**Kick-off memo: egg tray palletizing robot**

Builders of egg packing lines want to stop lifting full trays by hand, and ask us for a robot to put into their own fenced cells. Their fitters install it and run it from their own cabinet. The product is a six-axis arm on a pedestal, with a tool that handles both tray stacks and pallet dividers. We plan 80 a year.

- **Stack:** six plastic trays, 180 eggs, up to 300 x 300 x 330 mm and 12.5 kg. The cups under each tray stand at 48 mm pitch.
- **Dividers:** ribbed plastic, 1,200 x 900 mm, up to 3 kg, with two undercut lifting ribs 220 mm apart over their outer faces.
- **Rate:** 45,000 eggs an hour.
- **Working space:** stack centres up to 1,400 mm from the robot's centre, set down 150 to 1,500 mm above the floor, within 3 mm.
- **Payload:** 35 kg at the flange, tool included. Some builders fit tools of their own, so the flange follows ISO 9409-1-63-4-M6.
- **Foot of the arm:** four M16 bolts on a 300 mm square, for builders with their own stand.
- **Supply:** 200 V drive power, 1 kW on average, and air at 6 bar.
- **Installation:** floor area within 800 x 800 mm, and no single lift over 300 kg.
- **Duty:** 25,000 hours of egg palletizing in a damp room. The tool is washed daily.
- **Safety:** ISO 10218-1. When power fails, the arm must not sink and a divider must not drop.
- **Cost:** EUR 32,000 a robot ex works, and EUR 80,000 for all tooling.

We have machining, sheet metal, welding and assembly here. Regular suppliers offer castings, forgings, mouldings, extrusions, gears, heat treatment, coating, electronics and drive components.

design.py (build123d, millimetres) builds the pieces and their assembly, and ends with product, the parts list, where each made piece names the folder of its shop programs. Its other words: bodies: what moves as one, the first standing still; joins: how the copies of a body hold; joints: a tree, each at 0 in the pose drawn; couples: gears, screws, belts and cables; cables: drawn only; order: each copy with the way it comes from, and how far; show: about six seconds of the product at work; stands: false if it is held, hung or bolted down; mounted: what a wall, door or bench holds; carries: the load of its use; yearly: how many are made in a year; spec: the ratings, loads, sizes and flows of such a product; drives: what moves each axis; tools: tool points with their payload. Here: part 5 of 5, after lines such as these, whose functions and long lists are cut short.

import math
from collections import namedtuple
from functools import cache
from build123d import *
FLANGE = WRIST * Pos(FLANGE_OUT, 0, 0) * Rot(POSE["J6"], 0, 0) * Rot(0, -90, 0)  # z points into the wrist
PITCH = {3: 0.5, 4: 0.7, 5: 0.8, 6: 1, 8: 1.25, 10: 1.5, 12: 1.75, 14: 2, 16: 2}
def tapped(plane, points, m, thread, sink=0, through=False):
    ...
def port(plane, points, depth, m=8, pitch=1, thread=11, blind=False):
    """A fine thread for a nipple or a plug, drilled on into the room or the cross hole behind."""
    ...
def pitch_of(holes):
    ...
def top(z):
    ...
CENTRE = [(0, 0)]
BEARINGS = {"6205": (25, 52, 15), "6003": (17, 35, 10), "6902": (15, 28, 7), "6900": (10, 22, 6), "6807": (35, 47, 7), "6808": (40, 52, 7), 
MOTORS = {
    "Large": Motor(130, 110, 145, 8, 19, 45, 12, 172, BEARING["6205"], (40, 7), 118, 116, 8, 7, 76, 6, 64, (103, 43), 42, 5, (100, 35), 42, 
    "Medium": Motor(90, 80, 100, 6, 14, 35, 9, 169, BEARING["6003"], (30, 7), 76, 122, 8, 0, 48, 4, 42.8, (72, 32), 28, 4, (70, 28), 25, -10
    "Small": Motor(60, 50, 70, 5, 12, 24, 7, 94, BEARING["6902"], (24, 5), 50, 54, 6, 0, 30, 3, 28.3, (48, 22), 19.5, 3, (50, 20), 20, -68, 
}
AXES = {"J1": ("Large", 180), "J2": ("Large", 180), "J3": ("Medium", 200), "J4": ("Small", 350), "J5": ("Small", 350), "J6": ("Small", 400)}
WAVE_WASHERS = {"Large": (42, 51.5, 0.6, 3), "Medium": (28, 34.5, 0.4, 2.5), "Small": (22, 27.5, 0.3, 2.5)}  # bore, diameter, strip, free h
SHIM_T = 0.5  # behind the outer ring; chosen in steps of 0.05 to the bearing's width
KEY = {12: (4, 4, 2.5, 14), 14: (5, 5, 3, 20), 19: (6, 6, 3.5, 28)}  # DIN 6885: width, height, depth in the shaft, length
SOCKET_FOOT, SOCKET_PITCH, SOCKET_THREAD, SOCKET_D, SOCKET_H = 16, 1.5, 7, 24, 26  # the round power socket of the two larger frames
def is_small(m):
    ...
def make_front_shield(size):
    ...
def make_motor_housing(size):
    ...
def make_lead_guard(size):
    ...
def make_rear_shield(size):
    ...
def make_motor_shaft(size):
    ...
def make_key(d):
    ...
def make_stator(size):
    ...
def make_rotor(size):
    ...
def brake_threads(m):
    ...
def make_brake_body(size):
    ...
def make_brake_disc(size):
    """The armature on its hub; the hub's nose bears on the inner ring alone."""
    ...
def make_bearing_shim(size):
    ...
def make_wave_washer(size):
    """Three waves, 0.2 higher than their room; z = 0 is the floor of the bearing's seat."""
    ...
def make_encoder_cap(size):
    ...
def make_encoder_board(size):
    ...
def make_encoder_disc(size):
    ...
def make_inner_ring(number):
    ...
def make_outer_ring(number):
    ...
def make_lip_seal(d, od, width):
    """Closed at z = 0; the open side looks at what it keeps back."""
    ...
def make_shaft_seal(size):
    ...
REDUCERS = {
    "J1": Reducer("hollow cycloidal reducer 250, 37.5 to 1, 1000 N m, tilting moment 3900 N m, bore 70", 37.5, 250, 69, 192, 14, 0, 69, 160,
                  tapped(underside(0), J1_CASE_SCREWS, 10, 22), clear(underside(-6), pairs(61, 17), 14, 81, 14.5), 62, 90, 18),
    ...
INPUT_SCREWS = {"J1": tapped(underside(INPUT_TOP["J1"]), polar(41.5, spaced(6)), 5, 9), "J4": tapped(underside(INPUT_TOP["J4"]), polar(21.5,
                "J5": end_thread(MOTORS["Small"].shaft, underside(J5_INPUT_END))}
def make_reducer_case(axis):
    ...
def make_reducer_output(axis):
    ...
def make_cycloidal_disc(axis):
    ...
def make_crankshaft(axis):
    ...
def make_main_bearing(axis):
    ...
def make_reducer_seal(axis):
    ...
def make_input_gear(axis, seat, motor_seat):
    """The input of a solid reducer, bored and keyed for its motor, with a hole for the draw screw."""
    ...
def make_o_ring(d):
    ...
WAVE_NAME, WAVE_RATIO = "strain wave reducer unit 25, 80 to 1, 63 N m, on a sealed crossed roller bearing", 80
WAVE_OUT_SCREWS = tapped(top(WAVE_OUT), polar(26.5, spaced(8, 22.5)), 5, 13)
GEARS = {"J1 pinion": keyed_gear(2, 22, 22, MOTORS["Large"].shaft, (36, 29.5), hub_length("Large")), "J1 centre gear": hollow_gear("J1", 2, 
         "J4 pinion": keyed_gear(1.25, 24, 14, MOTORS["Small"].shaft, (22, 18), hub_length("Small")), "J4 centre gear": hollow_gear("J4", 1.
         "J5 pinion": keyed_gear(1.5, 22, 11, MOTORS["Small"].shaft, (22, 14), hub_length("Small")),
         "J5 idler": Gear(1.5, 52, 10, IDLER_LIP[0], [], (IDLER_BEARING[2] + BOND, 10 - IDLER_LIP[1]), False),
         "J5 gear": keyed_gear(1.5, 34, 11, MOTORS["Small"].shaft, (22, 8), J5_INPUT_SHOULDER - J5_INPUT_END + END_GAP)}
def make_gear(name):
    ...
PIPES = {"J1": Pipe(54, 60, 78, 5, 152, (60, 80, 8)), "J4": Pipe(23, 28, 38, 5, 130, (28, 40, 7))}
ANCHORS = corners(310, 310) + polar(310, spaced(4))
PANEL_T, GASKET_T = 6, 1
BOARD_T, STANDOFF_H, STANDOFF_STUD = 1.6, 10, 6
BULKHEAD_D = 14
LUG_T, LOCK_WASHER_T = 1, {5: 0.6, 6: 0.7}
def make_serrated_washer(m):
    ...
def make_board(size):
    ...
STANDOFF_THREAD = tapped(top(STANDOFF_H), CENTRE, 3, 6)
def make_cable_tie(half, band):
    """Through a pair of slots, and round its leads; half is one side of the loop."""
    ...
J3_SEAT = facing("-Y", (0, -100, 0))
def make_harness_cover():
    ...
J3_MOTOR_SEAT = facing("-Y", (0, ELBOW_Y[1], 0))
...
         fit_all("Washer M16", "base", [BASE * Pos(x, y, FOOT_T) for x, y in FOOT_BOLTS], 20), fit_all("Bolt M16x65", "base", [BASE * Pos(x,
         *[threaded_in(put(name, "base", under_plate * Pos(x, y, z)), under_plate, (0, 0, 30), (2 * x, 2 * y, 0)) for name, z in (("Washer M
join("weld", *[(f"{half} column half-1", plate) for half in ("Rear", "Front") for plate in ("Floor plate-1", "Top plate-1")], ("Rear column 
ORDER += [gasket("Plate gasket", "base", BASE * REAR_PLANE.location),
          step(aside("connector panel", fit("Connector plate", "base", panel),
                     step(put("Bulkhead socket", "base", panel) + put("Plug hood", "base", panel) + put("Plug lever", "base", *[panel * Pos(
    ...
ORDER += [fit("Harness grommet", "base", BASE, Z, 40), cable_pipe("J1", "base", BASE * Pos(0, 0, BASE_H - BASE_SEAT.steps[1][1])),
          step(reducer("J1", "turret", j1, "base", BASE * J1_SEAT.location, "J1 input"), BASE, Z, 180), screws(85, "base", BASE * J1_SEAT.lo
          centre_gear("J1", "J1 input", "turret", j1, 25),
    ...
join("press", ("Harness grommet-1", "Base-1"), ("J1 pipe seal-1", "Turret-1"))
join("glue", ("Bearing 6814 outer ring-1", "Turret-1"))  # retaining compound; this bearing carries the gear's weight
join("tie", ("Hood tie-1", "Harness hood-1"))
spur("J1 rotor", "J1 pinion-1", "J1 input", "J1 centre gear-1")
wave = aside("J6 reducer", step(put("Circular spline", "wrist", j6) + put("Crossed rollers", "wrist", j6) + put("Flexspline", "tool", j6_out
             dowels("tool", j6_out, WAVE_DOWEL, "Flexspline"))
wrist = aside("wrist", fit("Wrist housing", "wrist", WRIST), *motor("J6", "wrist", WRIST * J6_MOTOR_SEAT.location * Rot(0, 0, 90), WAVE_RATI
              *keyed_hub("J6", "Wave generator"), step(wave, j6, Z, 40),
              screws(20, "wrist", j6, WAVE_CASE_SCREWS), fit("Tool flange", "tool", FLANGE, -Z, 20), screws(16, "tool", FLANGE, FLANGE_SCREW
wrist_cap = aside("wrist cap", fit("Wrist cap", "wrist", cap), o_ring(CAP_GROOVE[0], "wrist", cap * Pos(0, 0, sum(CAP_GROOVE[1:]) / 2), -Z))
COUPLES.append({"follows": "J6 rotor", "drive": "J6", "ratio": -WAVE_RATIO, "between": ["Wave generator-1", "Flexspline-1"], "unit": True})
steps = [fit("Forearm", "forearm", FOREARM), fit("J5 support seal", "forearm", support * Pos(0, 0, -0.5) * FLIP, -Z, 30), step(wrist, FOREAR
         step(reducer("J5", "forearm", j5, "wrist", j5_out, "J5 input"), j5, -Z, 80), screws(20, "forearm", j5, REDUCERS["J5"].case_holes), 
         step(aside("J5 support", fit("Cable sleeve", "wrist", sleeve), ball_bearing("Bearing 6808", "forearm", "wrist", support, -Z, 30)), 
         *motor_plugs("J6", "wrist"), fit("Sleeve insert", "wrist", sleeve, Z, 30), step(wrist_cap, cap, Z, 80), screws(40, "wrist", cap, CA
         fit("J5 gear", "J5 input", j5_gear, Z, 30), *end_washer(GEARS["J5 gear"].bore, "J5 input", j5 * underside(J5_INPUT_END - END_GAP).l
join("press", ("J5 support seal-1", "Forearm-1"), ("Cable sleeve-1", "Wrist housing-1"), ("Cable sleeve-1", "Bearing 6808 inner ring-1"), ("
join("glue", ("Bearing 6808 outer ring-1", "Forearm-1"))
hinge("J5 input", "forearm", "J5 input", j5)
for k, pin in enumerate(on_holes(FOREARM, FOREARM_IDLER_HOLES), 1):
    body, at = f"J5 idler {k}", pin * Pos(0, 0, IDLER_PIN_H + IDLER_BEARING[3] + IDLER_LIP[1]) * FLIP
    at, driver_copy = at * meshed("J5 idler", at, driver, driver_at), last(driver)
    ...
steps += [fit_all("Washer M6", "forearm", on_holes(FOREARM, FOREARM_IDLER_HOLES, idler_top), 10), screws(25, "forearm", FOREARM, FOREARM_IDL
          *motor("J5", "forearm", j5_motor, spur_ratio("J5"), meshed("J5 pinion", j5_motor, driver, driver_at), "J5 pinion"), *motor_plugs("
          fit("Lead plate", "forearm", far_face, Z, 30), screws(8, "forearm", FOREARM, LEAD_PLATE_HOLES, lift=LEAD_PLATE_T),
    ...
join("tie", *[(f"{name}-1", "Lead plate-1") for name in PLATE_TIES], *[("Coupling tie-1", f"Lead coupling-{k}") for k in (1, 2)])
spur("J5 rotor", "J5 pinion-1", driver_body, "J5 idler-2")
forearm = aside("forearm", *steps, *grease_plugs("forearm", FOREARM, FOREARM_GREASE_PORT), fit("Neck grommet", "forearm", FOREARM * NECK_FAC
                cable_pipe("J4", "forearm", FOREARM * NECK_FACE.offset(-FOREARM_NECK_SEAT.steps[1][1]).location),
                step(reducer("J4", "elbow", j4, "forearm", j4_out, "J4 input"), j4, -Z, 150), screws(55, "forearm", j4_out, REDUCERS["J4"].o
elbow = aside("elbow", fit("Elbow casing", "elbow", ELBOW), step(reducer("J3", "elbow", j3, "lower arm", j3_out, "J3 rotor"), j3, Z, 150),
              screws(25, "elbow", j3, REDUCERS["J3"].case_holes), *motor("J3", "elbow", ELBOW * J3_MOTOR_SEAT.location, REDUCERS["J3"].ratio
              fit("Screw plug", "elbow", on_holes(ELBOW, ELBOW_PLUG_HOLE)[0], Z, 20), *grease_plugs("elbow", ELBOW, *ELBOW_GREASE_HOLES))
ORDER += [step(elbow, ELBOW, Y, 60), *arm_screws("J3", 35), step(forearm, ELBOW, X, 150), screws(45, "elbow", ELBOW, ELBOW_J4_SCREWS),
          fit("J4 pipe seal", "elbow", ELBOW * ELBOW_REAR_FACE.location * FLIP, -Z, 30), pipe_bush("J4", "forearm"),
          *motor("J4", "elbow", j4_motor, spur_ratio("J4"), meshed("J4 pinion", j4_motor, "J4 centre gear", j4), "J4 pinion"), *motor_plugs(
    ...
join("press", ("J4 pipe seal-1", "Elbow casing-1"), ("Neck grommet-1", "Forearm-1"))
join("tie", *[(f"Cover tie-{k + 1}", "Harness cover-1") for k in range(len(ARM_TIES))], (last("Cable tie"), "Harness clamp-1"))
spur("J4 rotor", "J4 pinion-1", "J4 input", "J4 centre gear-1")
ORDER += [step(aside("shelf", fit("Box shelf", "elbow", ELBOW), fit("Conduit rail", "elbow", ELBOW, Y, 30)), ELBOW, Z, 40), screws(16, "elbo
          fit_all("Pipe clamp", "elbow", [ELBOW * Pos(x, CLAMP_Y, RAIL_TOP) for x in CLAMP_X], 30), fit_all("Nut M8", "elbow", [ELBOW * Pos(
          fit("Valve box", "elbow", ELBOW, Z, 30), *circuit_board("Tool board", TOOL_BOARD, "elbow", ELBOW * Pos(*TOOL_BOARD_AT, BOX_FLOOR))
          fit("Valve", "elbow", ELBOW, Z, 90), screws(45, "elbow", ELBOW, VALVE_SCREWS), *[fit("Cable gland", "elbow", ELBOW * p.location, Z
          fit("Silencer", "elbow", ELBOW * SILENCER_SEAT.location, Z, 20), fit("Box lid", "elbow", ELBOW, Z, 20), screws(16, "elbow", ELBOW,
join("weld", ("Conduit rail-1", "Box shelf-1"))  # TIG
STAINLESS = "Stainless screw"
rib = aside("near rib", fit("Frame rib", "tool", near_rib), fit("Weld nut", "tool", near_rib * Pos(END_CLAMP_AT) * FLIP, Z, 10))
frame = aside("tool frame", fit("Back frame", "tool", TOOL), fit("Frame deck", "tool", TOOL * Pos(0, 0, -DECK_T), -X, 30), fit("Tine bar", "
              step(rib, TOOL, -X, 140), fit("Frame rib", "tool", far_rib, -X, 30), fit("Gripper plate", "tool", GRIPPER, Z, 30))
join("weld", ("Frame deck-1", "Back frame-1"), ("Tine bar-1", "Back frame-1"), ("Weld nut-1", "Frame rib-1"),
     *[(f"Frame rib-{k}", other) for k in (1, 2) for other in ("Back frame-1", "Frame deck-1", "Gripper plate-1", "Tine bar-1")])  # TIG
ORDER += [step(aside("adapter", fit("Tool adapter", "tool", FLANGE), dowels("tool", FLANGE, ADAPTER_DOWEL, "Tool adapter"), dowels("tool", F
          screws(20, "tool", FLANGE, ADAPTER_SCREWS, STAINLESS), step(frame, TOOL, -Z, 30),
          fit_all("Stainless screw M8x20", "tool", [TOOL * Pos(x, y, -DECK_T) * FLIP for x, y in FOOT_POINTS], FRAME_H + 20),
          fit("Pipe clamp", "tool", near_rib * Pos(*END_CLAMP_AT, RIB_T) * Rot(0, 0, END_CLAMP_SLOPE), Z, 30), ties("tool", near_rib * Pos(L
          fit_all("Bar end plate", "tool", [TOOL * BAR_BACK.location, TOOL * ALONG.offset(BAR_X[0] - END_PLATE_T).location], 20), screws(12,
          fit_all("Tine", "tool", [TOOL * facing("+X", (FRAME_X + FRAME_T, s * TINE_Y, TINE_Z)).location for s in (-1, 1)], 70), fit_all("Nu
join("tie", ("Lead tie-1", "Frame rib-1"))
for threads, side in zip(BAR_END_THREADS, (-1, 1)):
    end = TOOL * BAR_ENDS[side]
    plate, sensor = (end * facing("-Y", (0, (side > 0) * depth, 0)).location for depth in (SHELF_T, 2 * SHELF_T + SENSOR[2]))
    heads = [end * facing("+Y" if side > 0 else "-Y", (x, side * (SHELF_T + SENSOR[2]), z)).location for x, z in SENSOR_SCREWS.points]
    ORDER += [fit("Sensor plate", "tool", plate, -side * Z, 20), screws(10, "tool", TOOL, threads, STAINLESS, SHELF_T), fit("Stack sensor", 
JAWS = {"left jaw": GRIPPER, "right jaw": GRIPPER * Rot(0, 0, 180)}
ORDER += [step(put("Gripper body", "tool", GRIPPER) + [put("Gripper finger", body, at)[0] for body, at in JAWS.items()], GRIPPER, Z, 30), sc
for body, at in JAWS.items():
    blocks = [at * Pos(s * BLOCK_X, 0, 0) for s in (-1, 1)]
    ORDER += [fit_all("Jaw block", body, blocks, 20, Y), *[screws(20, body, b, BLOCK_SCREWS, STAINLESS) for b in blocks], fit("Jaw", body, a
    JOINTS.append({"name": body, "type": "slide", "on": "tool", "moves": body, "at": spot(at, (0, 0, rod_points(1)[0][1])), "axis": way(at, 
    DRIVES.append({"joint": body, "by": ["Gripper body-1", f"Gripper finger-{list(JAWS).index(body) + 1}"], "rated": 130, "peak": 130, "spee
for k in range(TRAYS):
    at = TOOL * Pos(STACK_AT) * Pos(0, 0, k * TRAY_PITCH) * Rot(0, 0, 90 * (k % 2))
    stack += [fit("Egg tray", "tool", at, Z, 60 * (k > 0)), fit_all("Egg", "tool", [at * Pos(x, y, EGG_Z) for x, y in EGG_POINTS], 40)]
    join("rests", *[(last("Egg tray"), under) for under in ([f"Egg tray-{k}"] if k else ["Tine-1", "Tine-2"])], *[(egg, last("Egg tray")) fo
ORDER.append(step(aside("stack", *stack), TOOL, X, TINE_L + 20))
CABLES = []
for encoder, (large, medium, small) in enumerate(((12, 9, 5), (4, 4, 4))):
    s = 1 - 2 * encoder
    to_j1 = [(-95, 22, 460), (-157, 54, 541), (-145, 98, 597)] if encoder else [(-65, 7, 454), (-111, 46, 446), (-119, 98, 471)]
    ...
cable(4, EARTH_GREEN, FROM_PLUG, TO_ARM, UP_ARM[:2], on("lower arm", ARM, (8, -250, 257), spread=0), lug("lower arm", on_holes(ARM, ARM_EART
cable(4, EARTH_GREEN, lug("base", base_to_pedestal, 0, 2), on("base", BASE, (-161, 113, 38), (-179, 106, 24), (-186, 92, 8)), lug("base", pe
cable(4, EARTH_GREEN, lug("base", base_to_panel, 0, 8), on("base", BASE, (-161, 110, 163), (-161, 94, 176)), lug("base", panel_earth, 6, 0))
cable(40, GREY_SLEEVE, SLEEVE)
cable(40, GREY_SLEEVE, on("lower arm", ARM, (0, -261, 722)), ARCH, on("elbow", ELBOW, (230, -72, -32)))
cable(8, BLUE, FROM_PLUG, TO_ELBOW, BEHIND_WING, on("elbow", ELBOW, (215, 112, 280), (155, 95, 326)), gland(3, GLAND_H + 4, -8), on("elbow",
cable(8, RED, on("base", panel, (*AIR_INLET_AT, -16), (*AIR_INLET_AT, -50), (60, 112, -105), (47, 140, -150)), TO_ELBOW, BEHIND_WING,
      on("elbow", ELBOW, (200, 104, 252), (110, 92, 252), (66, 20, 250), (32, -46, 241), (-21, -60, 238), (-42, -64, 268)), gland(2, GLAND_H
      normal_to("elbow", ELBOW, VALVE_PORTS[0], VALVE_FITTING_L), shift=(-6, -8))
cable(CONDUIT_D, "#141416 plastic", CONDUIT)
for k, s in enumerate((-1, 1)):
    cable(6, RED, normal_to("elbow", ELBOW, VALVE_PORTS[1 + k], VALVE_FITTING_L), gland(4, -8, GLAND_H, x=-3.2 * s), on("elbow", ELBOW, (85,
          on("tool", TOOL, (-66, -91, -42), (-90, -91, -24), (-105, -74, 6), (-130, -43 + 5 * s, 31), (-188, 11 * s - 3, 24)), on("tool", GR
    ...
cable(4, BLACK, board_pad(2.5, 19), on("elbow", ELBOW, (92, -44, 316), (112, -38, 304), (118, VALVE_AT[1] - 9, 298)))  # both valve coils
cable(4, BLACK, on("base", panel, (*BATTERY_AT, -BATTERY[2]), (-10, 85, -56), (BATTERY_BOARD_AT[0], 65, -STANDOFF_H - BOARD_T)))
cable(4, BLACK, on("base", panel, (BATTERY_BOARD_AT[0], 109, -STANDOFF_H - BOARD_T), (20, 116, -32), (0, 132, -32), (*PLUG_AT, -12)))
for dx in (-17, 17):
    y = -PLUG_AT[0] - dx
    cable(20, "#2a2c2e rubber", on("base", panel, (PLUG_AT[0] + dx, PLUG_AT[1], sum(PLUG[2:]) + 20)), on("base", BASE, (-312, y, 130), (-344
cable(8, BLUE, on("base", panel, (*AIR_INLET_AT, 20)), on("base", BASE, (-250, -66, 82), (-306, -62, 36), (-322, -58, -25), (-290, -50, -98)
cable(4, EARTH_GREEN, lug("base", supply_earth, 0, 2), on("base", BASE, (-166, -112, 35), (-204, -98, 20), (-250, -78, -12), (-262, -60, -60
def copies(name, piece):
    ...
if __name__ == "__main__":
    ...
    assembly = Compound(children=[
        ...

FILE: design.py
        *copies("Elbow casing", make_elbow_casing()),  # Elbow casing
        *copies("J3 reducer case", make_reducer_case("J3")),  # J3 reducer case
        *copies("J3 main bearing", make_main_bearing("J3")),  # J3 main bearing
        *copies("J3 reducer seal", make_reducer_seal("J3")),  # J3 reducer seal
        *copies("J3 reducer carrier", make_reducer_output("J3")),  # J3 reducer carrier
        *copies("J3 cycloidal disc", make_cycloidal_disc("J3")),  # J3 cycloidal disc
        *copies("J3 crankshaft", make_crankshaft("J3")),  # J3 crankshaft
        *copies("O-ring 123x2", make_o_ring(123)),  # O-ring 123x2
        *copies("Medium motor shaft", make_motor_shaft("Medium")),  # Medium motor shaft
        *copies("Medium rotor", make_rotor("Medium")),  # Medium rotor
        *copies("Bearing 6003 outer ring", make_outer_ring("6003")),  # Bearing 6003 outer ring
        *copies("Bearing 6003 inner ring", make_inner_ring("6003")),  # Bearing 6003 inner ring
        *copies("Medium motor housing", make_motor_housing("Medium")),  # Medium motor housing
        *copies("Medium stator", make_stator("Medium")),  # Medium stator
        *copies("Medium lead guard", make_lead_guard("Medium")),  # Medium lead guard
        *copies("Medium front shield", make_front_shield("Medium")),  # Medium front shield
        *copies("Medium brake", make_brake_body("Medium")),  # Medium brake
        *copies("Medium brake disc", make_brake_disc("Medium")),  # Medium brake disc
        *copies("Medium bearing shim", make_bearing_shim("Medium")),  # Medium bearing shim
        *copies("Medium wave washer", make_wave_washer("Medium")),  # Medium wave washer
        *copies("Medium rear shield", make_rear_shield("Medium")),  # Medium rear shield
        *copies("Tie screw M4x190", make_cap_screw(4, 190)),  # Tie screw M4x190
        *copies("Medium encoder cap", make_encoder_cap("Medium")),  # Medium encoder cap
        *copies("Medium encoder board", make_encoder_board("Medium")),  # Medium encoder board
        *copies("Medium encoder disc", make_encoder_disc("Medium")),  # Medium encoder disc
        *copies("Medium shaft seal", make_shaft_seal("Medium")),  # Medium shaft seal
        *copies("Key 14", make_key(14)),  # Key 14
        *copies("J3 reducer input", make_input_gear("J3", J3_SEAT, J3_MOTOR_SEAT)),  # J3 reducer input
        *copies("Screw plug", make_screw_plug()),  # Screw plug
        *copies("J4 pipe seal", make_lip_seal(*PIPES["J4"].seal)),  # J4 pipe seal
        *copies("J4 pinion", make_gear("J4 pinion")),  # J4 pinion
        *copies("Harness cover", make_harness_cover()),  # Harness cover
        *copies("Serrated washer M6", make_serrated_washer(6)),  # Serrated washer M6
        *copies("Harness clamp", make_harness_clamp()),  # Harness clamp
        *copies("Elbow tray", make_elbow_tray()),  # Elbow tray
        *copies("Box shelf", make_box_shelf()),  # Box shelf
        *copies("Conduit rail", make_conduit_rail()),  # Conduit rail
        *copies("Pipe clamp", make_pipe_clamp()),  # Pipe clamp
        *copies("Valve box", make_valve_box()),  # Valve box
        *copies("Tool board", make_board(TOOL_BOARD)),  # Tool board
        *copies("Valve", make_valve()),  # Valve
        *copies("Cable gland", make_gland()),  # Cable gland
        *copies("Silencer", make_silencer()),  # Silencer
        *copies("Box lid", make_box_lid()),  # Box lid
        *copies("Back frame", make_back_frame()),  # Back frame
        *copies("Frame deck", make_frame_deck()),  # Frame deck
        *copies("Tine bar", make_tine_bar()),  # Tine bar
        *copies("Frame rib", make_frame_rib()),  # Frame rib
        *copies("Weld nut", make_weld_nut()),  # Weld nut
        *copies("Lead tie", make_cable_tie(LEAD_LOOP, LEAD_BAND)),  # Lead tie
        *copies("Gripper plate", make_gripper_plate()),  # Gripper plate
        *copies("Tool adapter", make_tool_adapter()),  # Tool adapter
        *copies("Dowel 6", make_dowel(6)),  # Dowel 6
        *copies("Bar end plate", make_bar_end_plate()),  # Bar end plate
        *copies("Tine", make_tine()),  # Tine
        *copies("Sensor plate", make_sensor_plate()),  # Sensor plate
        *copies("Stack sensor", make_sensor()),  # Stack sensor
        *copies("Gripper body", make_gripper_body()),  # Gripper body
        *copies("Gripper finger", make_gripper_finger()),  # Gripper finger
        *copies("Jaw block", make_jaw_block()),  # Jaw block
        *copies("Jaw", make_jaw()),  # Jaw
        *copies("Egg tray", make_egg_tray()),  # Egg tray
        *copies("Egg", make_egg()),  # Egg
        *copies("Bolt M16x65", make_hexagon_bolt(16, 65)),  # Bolt M16x65
        *copies("Button screw M5x16", make_button_screw(5, 16)),  # Button screw M5x16
        *copies("Button screw M5x25", make_button_screw(5, 25)),  # Button screw M5x25
        *copies("Button screw M6x10", make_button_screw(6, 10)),  # Button screw M6x10
        *copies("Nut M8", make_nut(8)),  # Nut M8
        *copies("Nut M10", make_nut(10)),  # Nut M10
        *copies("Nut M16", make_nut(16)),  # Nut M16
        *copies("Screw M3x6", make_cap_screw(3, 6)),  # Screw M3x6
        *copies("Screw M3x8", make_cap_screw(3, 8)),  # Screw M3x8
        *copies("Screw M3x12", make_cap_screw(3, 12)),  # Screw M3x12
        *copies("Screw M3x16", make_cap_screw(3, 16)),  # Screw M3x16
        *copies("Screw M3x20", make_cap_screw(3, 20)),  # Screw M3x20
        *copies("Screw M4x8", make_cap_screw(4, 8)),  # Screw M4x8
        *copies("Screw M4x10", make_cap_screw(4, 10)),  # Screw M4x10
        *copies("Screw M4x12", make_cap_screw(4, 12)),  # Screw M4x12
        *copies("Screw M4x16", make_cap_screw(4, 16)),  # Screw M4x16
        *copies("Screw M4x20", make_cap_screw(4, 20)),  # Screw M4x20
        *copies("Screw M4x25", make_cap_screw(4, 25)),  # Screw M4x25
        *copies("Screw M4x40", make_cap_screw(4, 40)),  # Screw M4x40
        *copies("Screw M4x45", make_cap_screw(4, 45)),  # Screw M4x45
        *copies("Screw M5x8", make_cap_screw(5, 8)),  # Screw M5x8
        *copies("Screw M5x16", make_cap_screw(5, 16)),  # Screw M5x16
        *copies("Screw M5x25", make_cap_screw(5, 25)),  # Screw M5x25
        *copies("Screw M5x30", make_cap_screw(5, 30)),  # Screw M5x30
        *copies("Screw M6x10", make_cap_screw(6, 10)),  # Screw M6x10
        *copies("Screw M6x12", make_cap_screw(6, 12)),  # Screw M6x12
        *copies("Screw M6x16", make_cap_screw(6, 16)),  # Screw M6x16
        *copies("Screw M6x20", make_cap_screw(6, 20)),  # Screw M6x20
        *copies("Screw M6x25", make_cap_screw(6, 25)),  # Screw M6x25
        *copies("Screw M6x45", make_cap_screw(6, 45)),  # Screw M6x45
        *copies("Screw M8x25", make_cap_screw(8, 25)),  # Screw M8x25
        *copies("Screw M8x30", make_cap_screw(8, 30)),  # Screw M8x30
        *copies("Screw M8x45", make_cap_screw(8, 45)),  # Screw M8x45
        *copies("Screw M8x55", make_cap_screw(8, 55)),  # Screw M8x55
        *copies("Screw M10x25", make_cap_screw(10, 25)),  # Screw M10x25
        *copies("Screw M10x35", make_cap_screw(10, 35)),  # Screw M10x35
        *copies("Screw M10x50", make_cap_screw(10, 50)),  # Screw M10x50
        *copies("Screw M10x55", make_cap_screw(10, 55)),  # Screw M10x55
        *copies("Screw M12x45", make_cap_screw(12, 45)),  # Screw M12x45
        *copies("Screw M14x85", make_cap_screw(14, 85)),  # Screw M14x85
        *copies("Stainless screw M3x16", make_cap_screw(3, 16)),  # Stainless screw M3x16
        *copies("Stainless screw M4x10", make_cap_screw(4, 10)),  # Stainless screw M4x10
        *copies("Stainless screw M5x12", make_cap_screw(5, 12)),  # Stainless screw M5x12
        *copies("Stainless screw M6x20", make_cap_screw(6, 20)),  # Stainless screw M6x20
        *copies("Stainless screw M6x40", make_cap_screw(6, 40)),  # Stainless screw M6x40
        *copies("Stainless screw M8x20", make_cap_screw(8, 20)),  # Stainless screw M8x20
        *copies("Washer M6", make_washer(6)),  # Washer M6
        *copies("Washer M16", make_washer(16)),  # Washer M16
    ])

# ================================================================ product
YELLOW, GREY, MOTOR_BLACK = "#e8c11c paint", "#55575a paint", "#1b1c1e paint"
S235, S355, INOX, A356, ALUMINIUM, GEAR_STEEL, C45 = "mild steel S235", "structural steel S355", "stainless steel 304", "aluminium A356", "aluminium 6061-T6", "case-hardening steel 16MnCr5", "steel C45"
PIECES = {}


def made(material, finish, *names):
    PIECES.update({name: {"folder": name.lower().replace(" ", "_"), "material": material, "finish": finish} for name in names})


def bought(name, sold_as, material=None, finish=None, grams=None, threads=None, **more):
    entry = {"bought": sold_as, "material": material, "finish": finish, "grams": grams, "threads": threads, **more}
    PIECES[name] = {key: value for key, value in entry.items() if value}


def female(*tables):
    return [{"male": False, "d": h.m, "pitch": pitch_of(h), "from": spot(h.plane.location, (x, y, -h.sink)), "to": spot(h.plane.location, (x, y, -h.thread))} for h in tables for x, y in h.points if h.thread]


def male(d, pitch, z0, z1):
    return [{"male": True, "d": d, "pitch": pitch, "from": [0, 0, z0], "to": [0, 0, z1]}]


made(S235, "#1d1e20 paint", "Floor plate", "Top plate", "Rear column half", "Front column half")
made("cast iron", GREY, "Base")
made(S235, GREY, "Connector plate")
made("ductile iron", YELLOW, "Turret")
made(A356, YELLOW, "Lower arm", "Elbow casing", "Forearm", "Wrist housing")  # the foundry heat-treats them to T6 before they are machined
made(ALUMINIUM, YELLOW, "Gear cover", "Cable cover", "Wrist cap")
made("steel DC01", YELLOW, "Harness cover")
made(S355, YELLOW, "Harness hood", "Elbow tray", "Harness clamp", "J2 screw ring", "J3 screw ring")
made(S355, "blackened steel", "Stop dog", "End washer 12", "End washer 19")
made("alloy steel 42CrMo4", "blackened steel", "Stop block")  # bought quenched and tempered
made(C45, "blackened steel", "J1 cable pipe", "J4 cable pipe", "Idler pin", "Cable sleeve", "Tool flange")
made(GEAR_STEEL, "steel", *GEARS)
made("rubber NBR", "black rubber", "Cover gasket", "Cable cover gasket", "Plate gasket")
made("FR4", "green", "Battery board", "Tool board")
made(INOX, "stainless steel", "Box shelf", "Conduit rail", "Back frame", "Frame deck", "Frame rib", "Gripper plate", "Tine bar", "Bar end plate", "Sensor plate", "Jaw", "Motor gasket", "Lead plate")
made("stainless steel 420", "stainless steel", "Tine")
made(ALUMINIUM, "aluminium", "Tool adapter")
made("acetal (POM)", "white plastic", "Jaw block")
for size, m in MOTORS.items():
    made(ALUMINIUM, MOTOR_BLACK, f"{size} front shield", f"{size} motor housing", f"{size} rear shield")
    made(C45, "steel", f"{size} motor shaft")
    made("PET", "white plastic", f"{size} lead guard")  # insulating film of class B, 130 C
    stator, rotor, brake, encoder = {"Large": (4700, 2570, 1800, 240), "Medium": (2120, 1090, 700, 110), "Small": (420, 130, 220, 50)}[size]
    pack = f"frameless servo motor {m.stator} x {m.stack}, 200 V, {m.amps} A, {m.torque} N m"
    bought(f"{size} stator", pack, "steel", "copper", stator)
    bought(f"{size} rotor", pack, "steel", "steel", rotor)
    unit = f"permanent-magnet holding brake {m.brake[0]}, shut without power, 24 V, {m.holding} N m"
    bought(f"{size} brake", unit, "steel", "zinc steel", round(0.92 * brake), female(brake_threads(m)))
    bought(f"{size} brake disc", unit, "steel", "steel", round(0.08 * brake))
    bought(f"{size} bearing shim", f"shim ring {m.shim} x {m.bearing[2]} x {SHIM_T}, steel, DIN 988", "steel", "steel")
    bought(f"{size} wave washer", "wave washer for ball bearings, {} x {} x {}, {} high when free".format(*WAVE_WASHERS[size]), "spring steel", "blackened steel", flexible=True)
    unit = f"absolute encoder {m.cap[0]}, 5 V, with its cap" + " and its keyed, latched angled plug" * is_small(m)
    for name, material, finish, share in (("cap", "PBT-GF30", "#b3202c plastic", 0.75), ("board", "FR4", "green", 0.1), ("disc", "aluminium", "aluminium", 0.15)):
        bought(f"{size} encoder {name}", unit, material, finish, round(share * encoder))
    bought(f"{size} shaft seal", f"radial shaft seal {m.bearing[1]}x{m.seal[0]}x{m.seal[1]}", "rubber NBR", "black rubber")
    bought(f"Tie screw M{m.tie}x{TIE_L[size]}", f"motor tie screw M{m.tie}x{TIE_L[size]}, socket head", "steel", "blackened steel", threads=male(m.tie, PITCH[m.tie], 18 - TIE_L[size], -TIE_L[size]))
    bought(f"Key {m.shaft}", f"parallel key DIN 6885 A {KEY[m.shaft][0]}x{KEY[m.shaft][1]}x{KEY[m.shaft][3]}", "steel", "steel")
bought("Encoder plug", PIECES["Small encoder cap"]["bought"], "PBT-GF30", "black plastic", 4)
ROUND_CONNECTOR = "keyed power socket M23 on an M16x1.5 foot with its angled plug, 6 poles, 630 V 30 A"
bought("Motor socket M16", ROUND_CONNECTOR, "brass", "nickel", 38, male(SOCKET_FOOT, SOCKET_PITCH, 0, -4))
bought("Angled motor plug", ROUND_CONNECTOR, "zinc", "#1b1c1e paint", 140)
FLAT_CONNECTOR = "flat servo motor socket with its keyed, latched plug, 4 power poles and a brake pair, 400 V 10 A, sealed"
bought("Flat motor socket", FLAT_CONNECTOR, "PBT-GF30", "black plastic", 5)
bought("Flat motor plug", FLAT_CONNECTOR, "PBT-GF30", "black plastic", 6)
bought("Lead coupling", "in-line plug and socket, 6 poles at 4.2 pitch, latched, 600 V 10 A", "PA6", "white plastic", 7)  # the power and the encoder pair are keyed differently
bought("Sleeve insert", f"slit cable insert {INSERT_D} mm, for two leads of 5 and 4", "rubber EPDM", "black rubber", 9)
for number, (d, od, width) in BEARINGS.items():
    for half in ("inner", "outer"):
        bought(f"Bearing {number} {half} ring", *(f"thin section ball bearing {number}, {d}x{od}x{width}", "steel", "steel") if number.startswith("68") else [f"BEARING {number}"])
REDUCER_PARTS = {"reducer case": MOTOR_BLACK, "reducer carrier": "blackened steel", "cycloidal disc": "steel", "crankshaft": "steel", "main bearing": "steel", "reducer seal": "black rubber", "reducer input": "steel", "input bearing": "steel"}
REDUCER_GRAMS = {"J1": (13100, 5300, 1900, 170, 660, 63, 290, 43), "J2": (3800, 8200, 1300, 200, 410, 39, 600), "J3": (1600, 2600, 370, 67, 120, 12, 430),
                 "J4": (2100, 1100, 320, 31, 150, 14, 340, 11), "J5": (690, 610, 97, 21, 43, 4, 47, 6)}
for axis, r in REDUCERS.items():
    tapped_parts = {"reducer case": r.case_holes, "reducer carrier": r.out_holes, "reducer input": INPUT_SCREWS.get(axis)}
    for (name, finish), grams in zip(REDUCER_PARTS.items(), REDUCER_GRAMS[axis]):
        bought(f"{axis} {name}", r.name, "rubber NBR" if "seal" in name else "steel", YELLOW if f"{axis} {name}" == "J4 reducer case" else finish, grams, tapped_parts.get(name) and female(tapped_parts[name]))
for name, finish, grams, tables in (("Circular spline", "blackened steel", 850, []), ("Crossed rollers", "steel", 170, []), ("Flexspline", "steel", 400, [WAVE_OUT_SCREWS]), ("Wave generator", "steel", 160, [])):
    bought(name, WAVE_NAME, "steel", finish, grams, female(*tables))
for axis, p in PIPES.items():
    bought(f"{axis} pipe seal", "radial shaft seal {}x{}x{}".format(*p.seal), "rubber NBR", "black rubber")
bought("J5 support seal", "radial shaft seal {}x{}x{}".format(*SUPPORT_SEAL), "rubber NBR", "black rubber")
STANDARDS = {"Screw": "ISO4762", STAINLESS: "ISO4762", "Button screw": "ISO7380", "Bolt": "ISO4017", "Nut": "ISO4032", "Washer": "ISO7089"}
for name in PLACES:
    kind, _, size = name.rpartition(" ")
    if kind in STANDARDS and size.startswith("M"):
        bought(name, f"{STANDARDS[kind]} {size}", finish={"Screw": "blackened steel", STAINLESS: "stainless steel"}.get(kind))
    elif kind == "O-ring":
        bought(name, f"ORING {size}")  # NBR 70
for d, length in DOWEL_L.items():
    bought(f"Dowel {d}", f"hardened dowel pin {d} m6 x {length}, steel, ISO 8734", "steel", "ground steel")
bought("Floor anchor", "chemical anchor M16 with washer and nut", "steel", "zinc steel", 120)
bought("Cable basket", "wire mesh cable tray 100 x 50", "steel", "zinc steel", 700)
for name, material, finish, grams in (("Bulkhead socket", "aluminium", "#8d9092 paint", 160), ("Plug hood", "aluminium", "#8d9092 paint", 420), ("Plug lever", "steel", "zinc steel", 10)):
    bought(name, "heavy-duty modular connector 16 B, keyed, with grip frame and locking hood: 8 poles 40 A, 20 poles 16 A, 36 poles 4 A", material, finish, grams)
bought("Harness grommet", "rubber grommet for a 60 mm bore", "rubber EPDM", "black rubber", 25)
bought("Neck grommet", "rubber grommet for a 28 mm bore", "rubber EPDM", "black rubber", 7)
for axis, p in PIPES.items():
    bought(f"{axis} pipe bush", f"push-in edge bush with a rounded lip, for a {p.bore} mm bore", "PA6", "black plastic")
for name in ("Cable tie", "Hood tie", "Cover tie", *PLATE_TIES):
    bought(name, "cable tie 4.8 x 200", "PA6", "white plastic", 1, flexible=True)
bought("Motor tie", "cable tie 4.8 x 300", "PA6", "black plastic", 1.5, flexible=True)
bought("Lead tie", "cable tie 2.5 x 100", "PA6", "black plastic", 0.3, flexible=True)
bought("Battery box", "panel battery box with four 1.5 V cells, 6 V", "ABS", "black plastic", 190)
bought("Bulkhead union", "bulkhead push-in union for 8 mm tube, M14x1", "brass", "nickel", 30, male(BULKHEAD_D, 1, PANEL_T, -16))
bought("Union nut", "thin nut M14x1", "brass", "nickel", 4, [{**male(BULKHEAD_D, 1, 0, 4)[0], "male": False}])
bought("Earth lug", "earth cable lug for an M5 screw, crimped on 6 mm2", "copper", "tin", 2)
for m in LOCK_WASHER_T:
    bought(f"Serrated washer M{m}", f"serrated lock washer M{m}, DIN 6798 A", "steel", "zinc steel", 0.3)
bought("Standoff", f"brass board spacer M3, {STANDOFF_H} high, with a {STANDOFF_STUD} mm stud", "brass", "brass", 2, male(3, PITCH[3], 0, -STANDOFF_STUD) + female(STANDOFF_THREAD))
bought("Grease nipple", "cone-headed grease nipple M8x1", "steel", "zinc steel", 4.4, male(8, 1, 0, -5.5))
bought("Grease plug", "taper screw plug DIN906 M8x1, steel, hexagon socket 4", "steel", "blackened steel", 2.5, male(8, 1, 0, -8))
PIECES["Button screw M6x10"]["finish"] = "blackened steel"  # the plugs of the gear cover
bought("Sealing washer", "bonded seal M6, 6.7 x 11 x 1, nitrile", "steel", "zinc steel", 0.4)
bought("Eye bolt", "eye bolt DIN580 M8, 140 kg", "steel", "zinc steel", 47, male(8, PITCH[8], 0, -13))  # lifts the turret with its drives; the whole arm hangs from the four threads in the foot of the base
bought("Screw plug", "screw plug DIN908 M20x1.5, steel, hexagon socket 10", "steel", "blackened steel", 44, male(20, 1.5, 0, -14))
bought("Pipe clamp", "two-screw pipe clamp 40 to 43, rubber-lined, with M8 stud", "stainless steel", "zinc steel", 75, male(8, PITCH[8], 0, -14))
bought("Weld nut", "hexagon weld nut DIN 929 M8, A2", "stainless steel 304", "stainless steel", 6, female(tapped(top(WELD_NUT[1]), CENTRE, 8, WELD_NUT[1], through=True)))
bought("Valve box", "polycarbonate enclosure 158 x 124 x 87, IP65", "PC", "#b9bdbd plastic", 260,
       female(LID_THREADS, *[port(p, CENTRE, BOX_WALL, d, 1.5, BOX_WALL) for p, d in [(SILENCER_SEAT, SILENCER_D)] + [(p, GLAND_D) for p in GLANDS]]))
bought("Box lid", "lid of the enclosure 158 x 124, with its foamed-in seal", "PC", "#b9bdbd plastic", 90)
bought("Cable gland", "cable gland M20x1.5 with a sealing insert for its leads", "PA6", "#c6c9c9 plastic", 13, male(GLAND_D, 1.5, 0, -8))
bought("Silencer", "sintered exhaust silencer M12x1.5", "brass", "brass", 9, male(SILENCER_D, 1.5, 0, -7))
bought("Valve", "5/3 solenoid valve, closed in the middle, both coils 24 V 1.5 W at one end, with hand buttons and push-in fittings", "aluminium", "aluminium", 140)
bought("Stack sensor", "photoelectric sensor 24 V 0.7 W, diffuse, range 200 mm, with M12 plug", "ABS", "#e2601c plastic", 25)  # looks past the frame's lip at the lowest tray
GRIPPER_UNIT = "wide parallel gripper, double-acting air cylinder 2 x 12 mm a side, 6 bar, 130 N, with a closing spring of 50 to 91 N a jaw and push-in fittings"
bought("Gripper body", GRIPPER_UNIT, "aluminium", "aluminium", 1050)
bought("Gripper finger", GRIPPER_UNIT, "aluminium", "aluminium", 385, female(FINGER_THREADS))
bought("Egg tray", "plastic tray for 30 eggs", "PP", "#f0bd12 plastic", 150, prop=True)
bought("Egg", "hen's egg", "egg", "#c98a5a paint", 62, prop=True)


def move(angles, jaws, seconds):
    return {"move": {**dict(zip(AXES, angles)), **dict.fromkeys(JAWS, jaws)}, "seconds": seconds}

product = {
    "name": "Egg tray palletizing robot",
    "yearly": 80,
    "pieces": PIECES,
    "bodies": BODIES,
    "joins": JOINS,
    "joints": JOINTS,  # each axis has its whole travel; the controller keeps the arm off the floor and off itself, and the conduit limits the wrist
    "couples": COUPLES,
    "drives": DRIVES,
    "tools": [{"on": "Tool flange-1", "at": spot(FLANGE), "payload_kg": 35}],
    "cables": CABLES,
    "order": GROUPS + ORDER,  # the harness is laid before the covers, ties and connector plate go on, and each joint is then filled with grease
    # With a stack on board the controller keeps J1 under 60 degrees a second and leans the fork back: the cups hold the stack sideways, and along the tines it needs a friction factor of 0.15.
    "show": [move((25, -3, 5, -26, -13, 53), 0, 1.1),  # over the pallet, the stack leaning on the frame
             move((25, 0, 18, -30, -21, 56), 0, 0.7),  # set down level
             move((80, -6, 25, -37, -32, 74), JAW_TRAVEL[1], 1.5),  # round to the conveyor and the divider store, jaws open
             move((80, 8, 34, -52, -43, 88), JAW_TRAVEL[1], 0.7),
             move((80, 8, 34, -52, -43, 88), JAW_TRAVEL[0], 0.4),  # the jaws close
             move((0, 0, 0, 0, 0, 0), 0, 2.3)],
    "carries": [{"on": ["Tine-1", "Tine-2"], "newtons": 125}],  # one full stack
    "stands": False,
    "mounted": ["Floor plate-1", *[f"Floor anchor-{k + 1}" for k in range(len(ANCHORS))]],
    "spec": {"grams": 430500,  # the arm's 250 kg, and an estimate for pedestal (150 kg), tool, box and rail (18.5 kg) and stack (12 kg)
             "mates": [["Tool flange-1", "PCD 63"], ["Base-1", "holes 300"]], "volts": 200, "watts": 1000},  # at the base's plug, on average
}
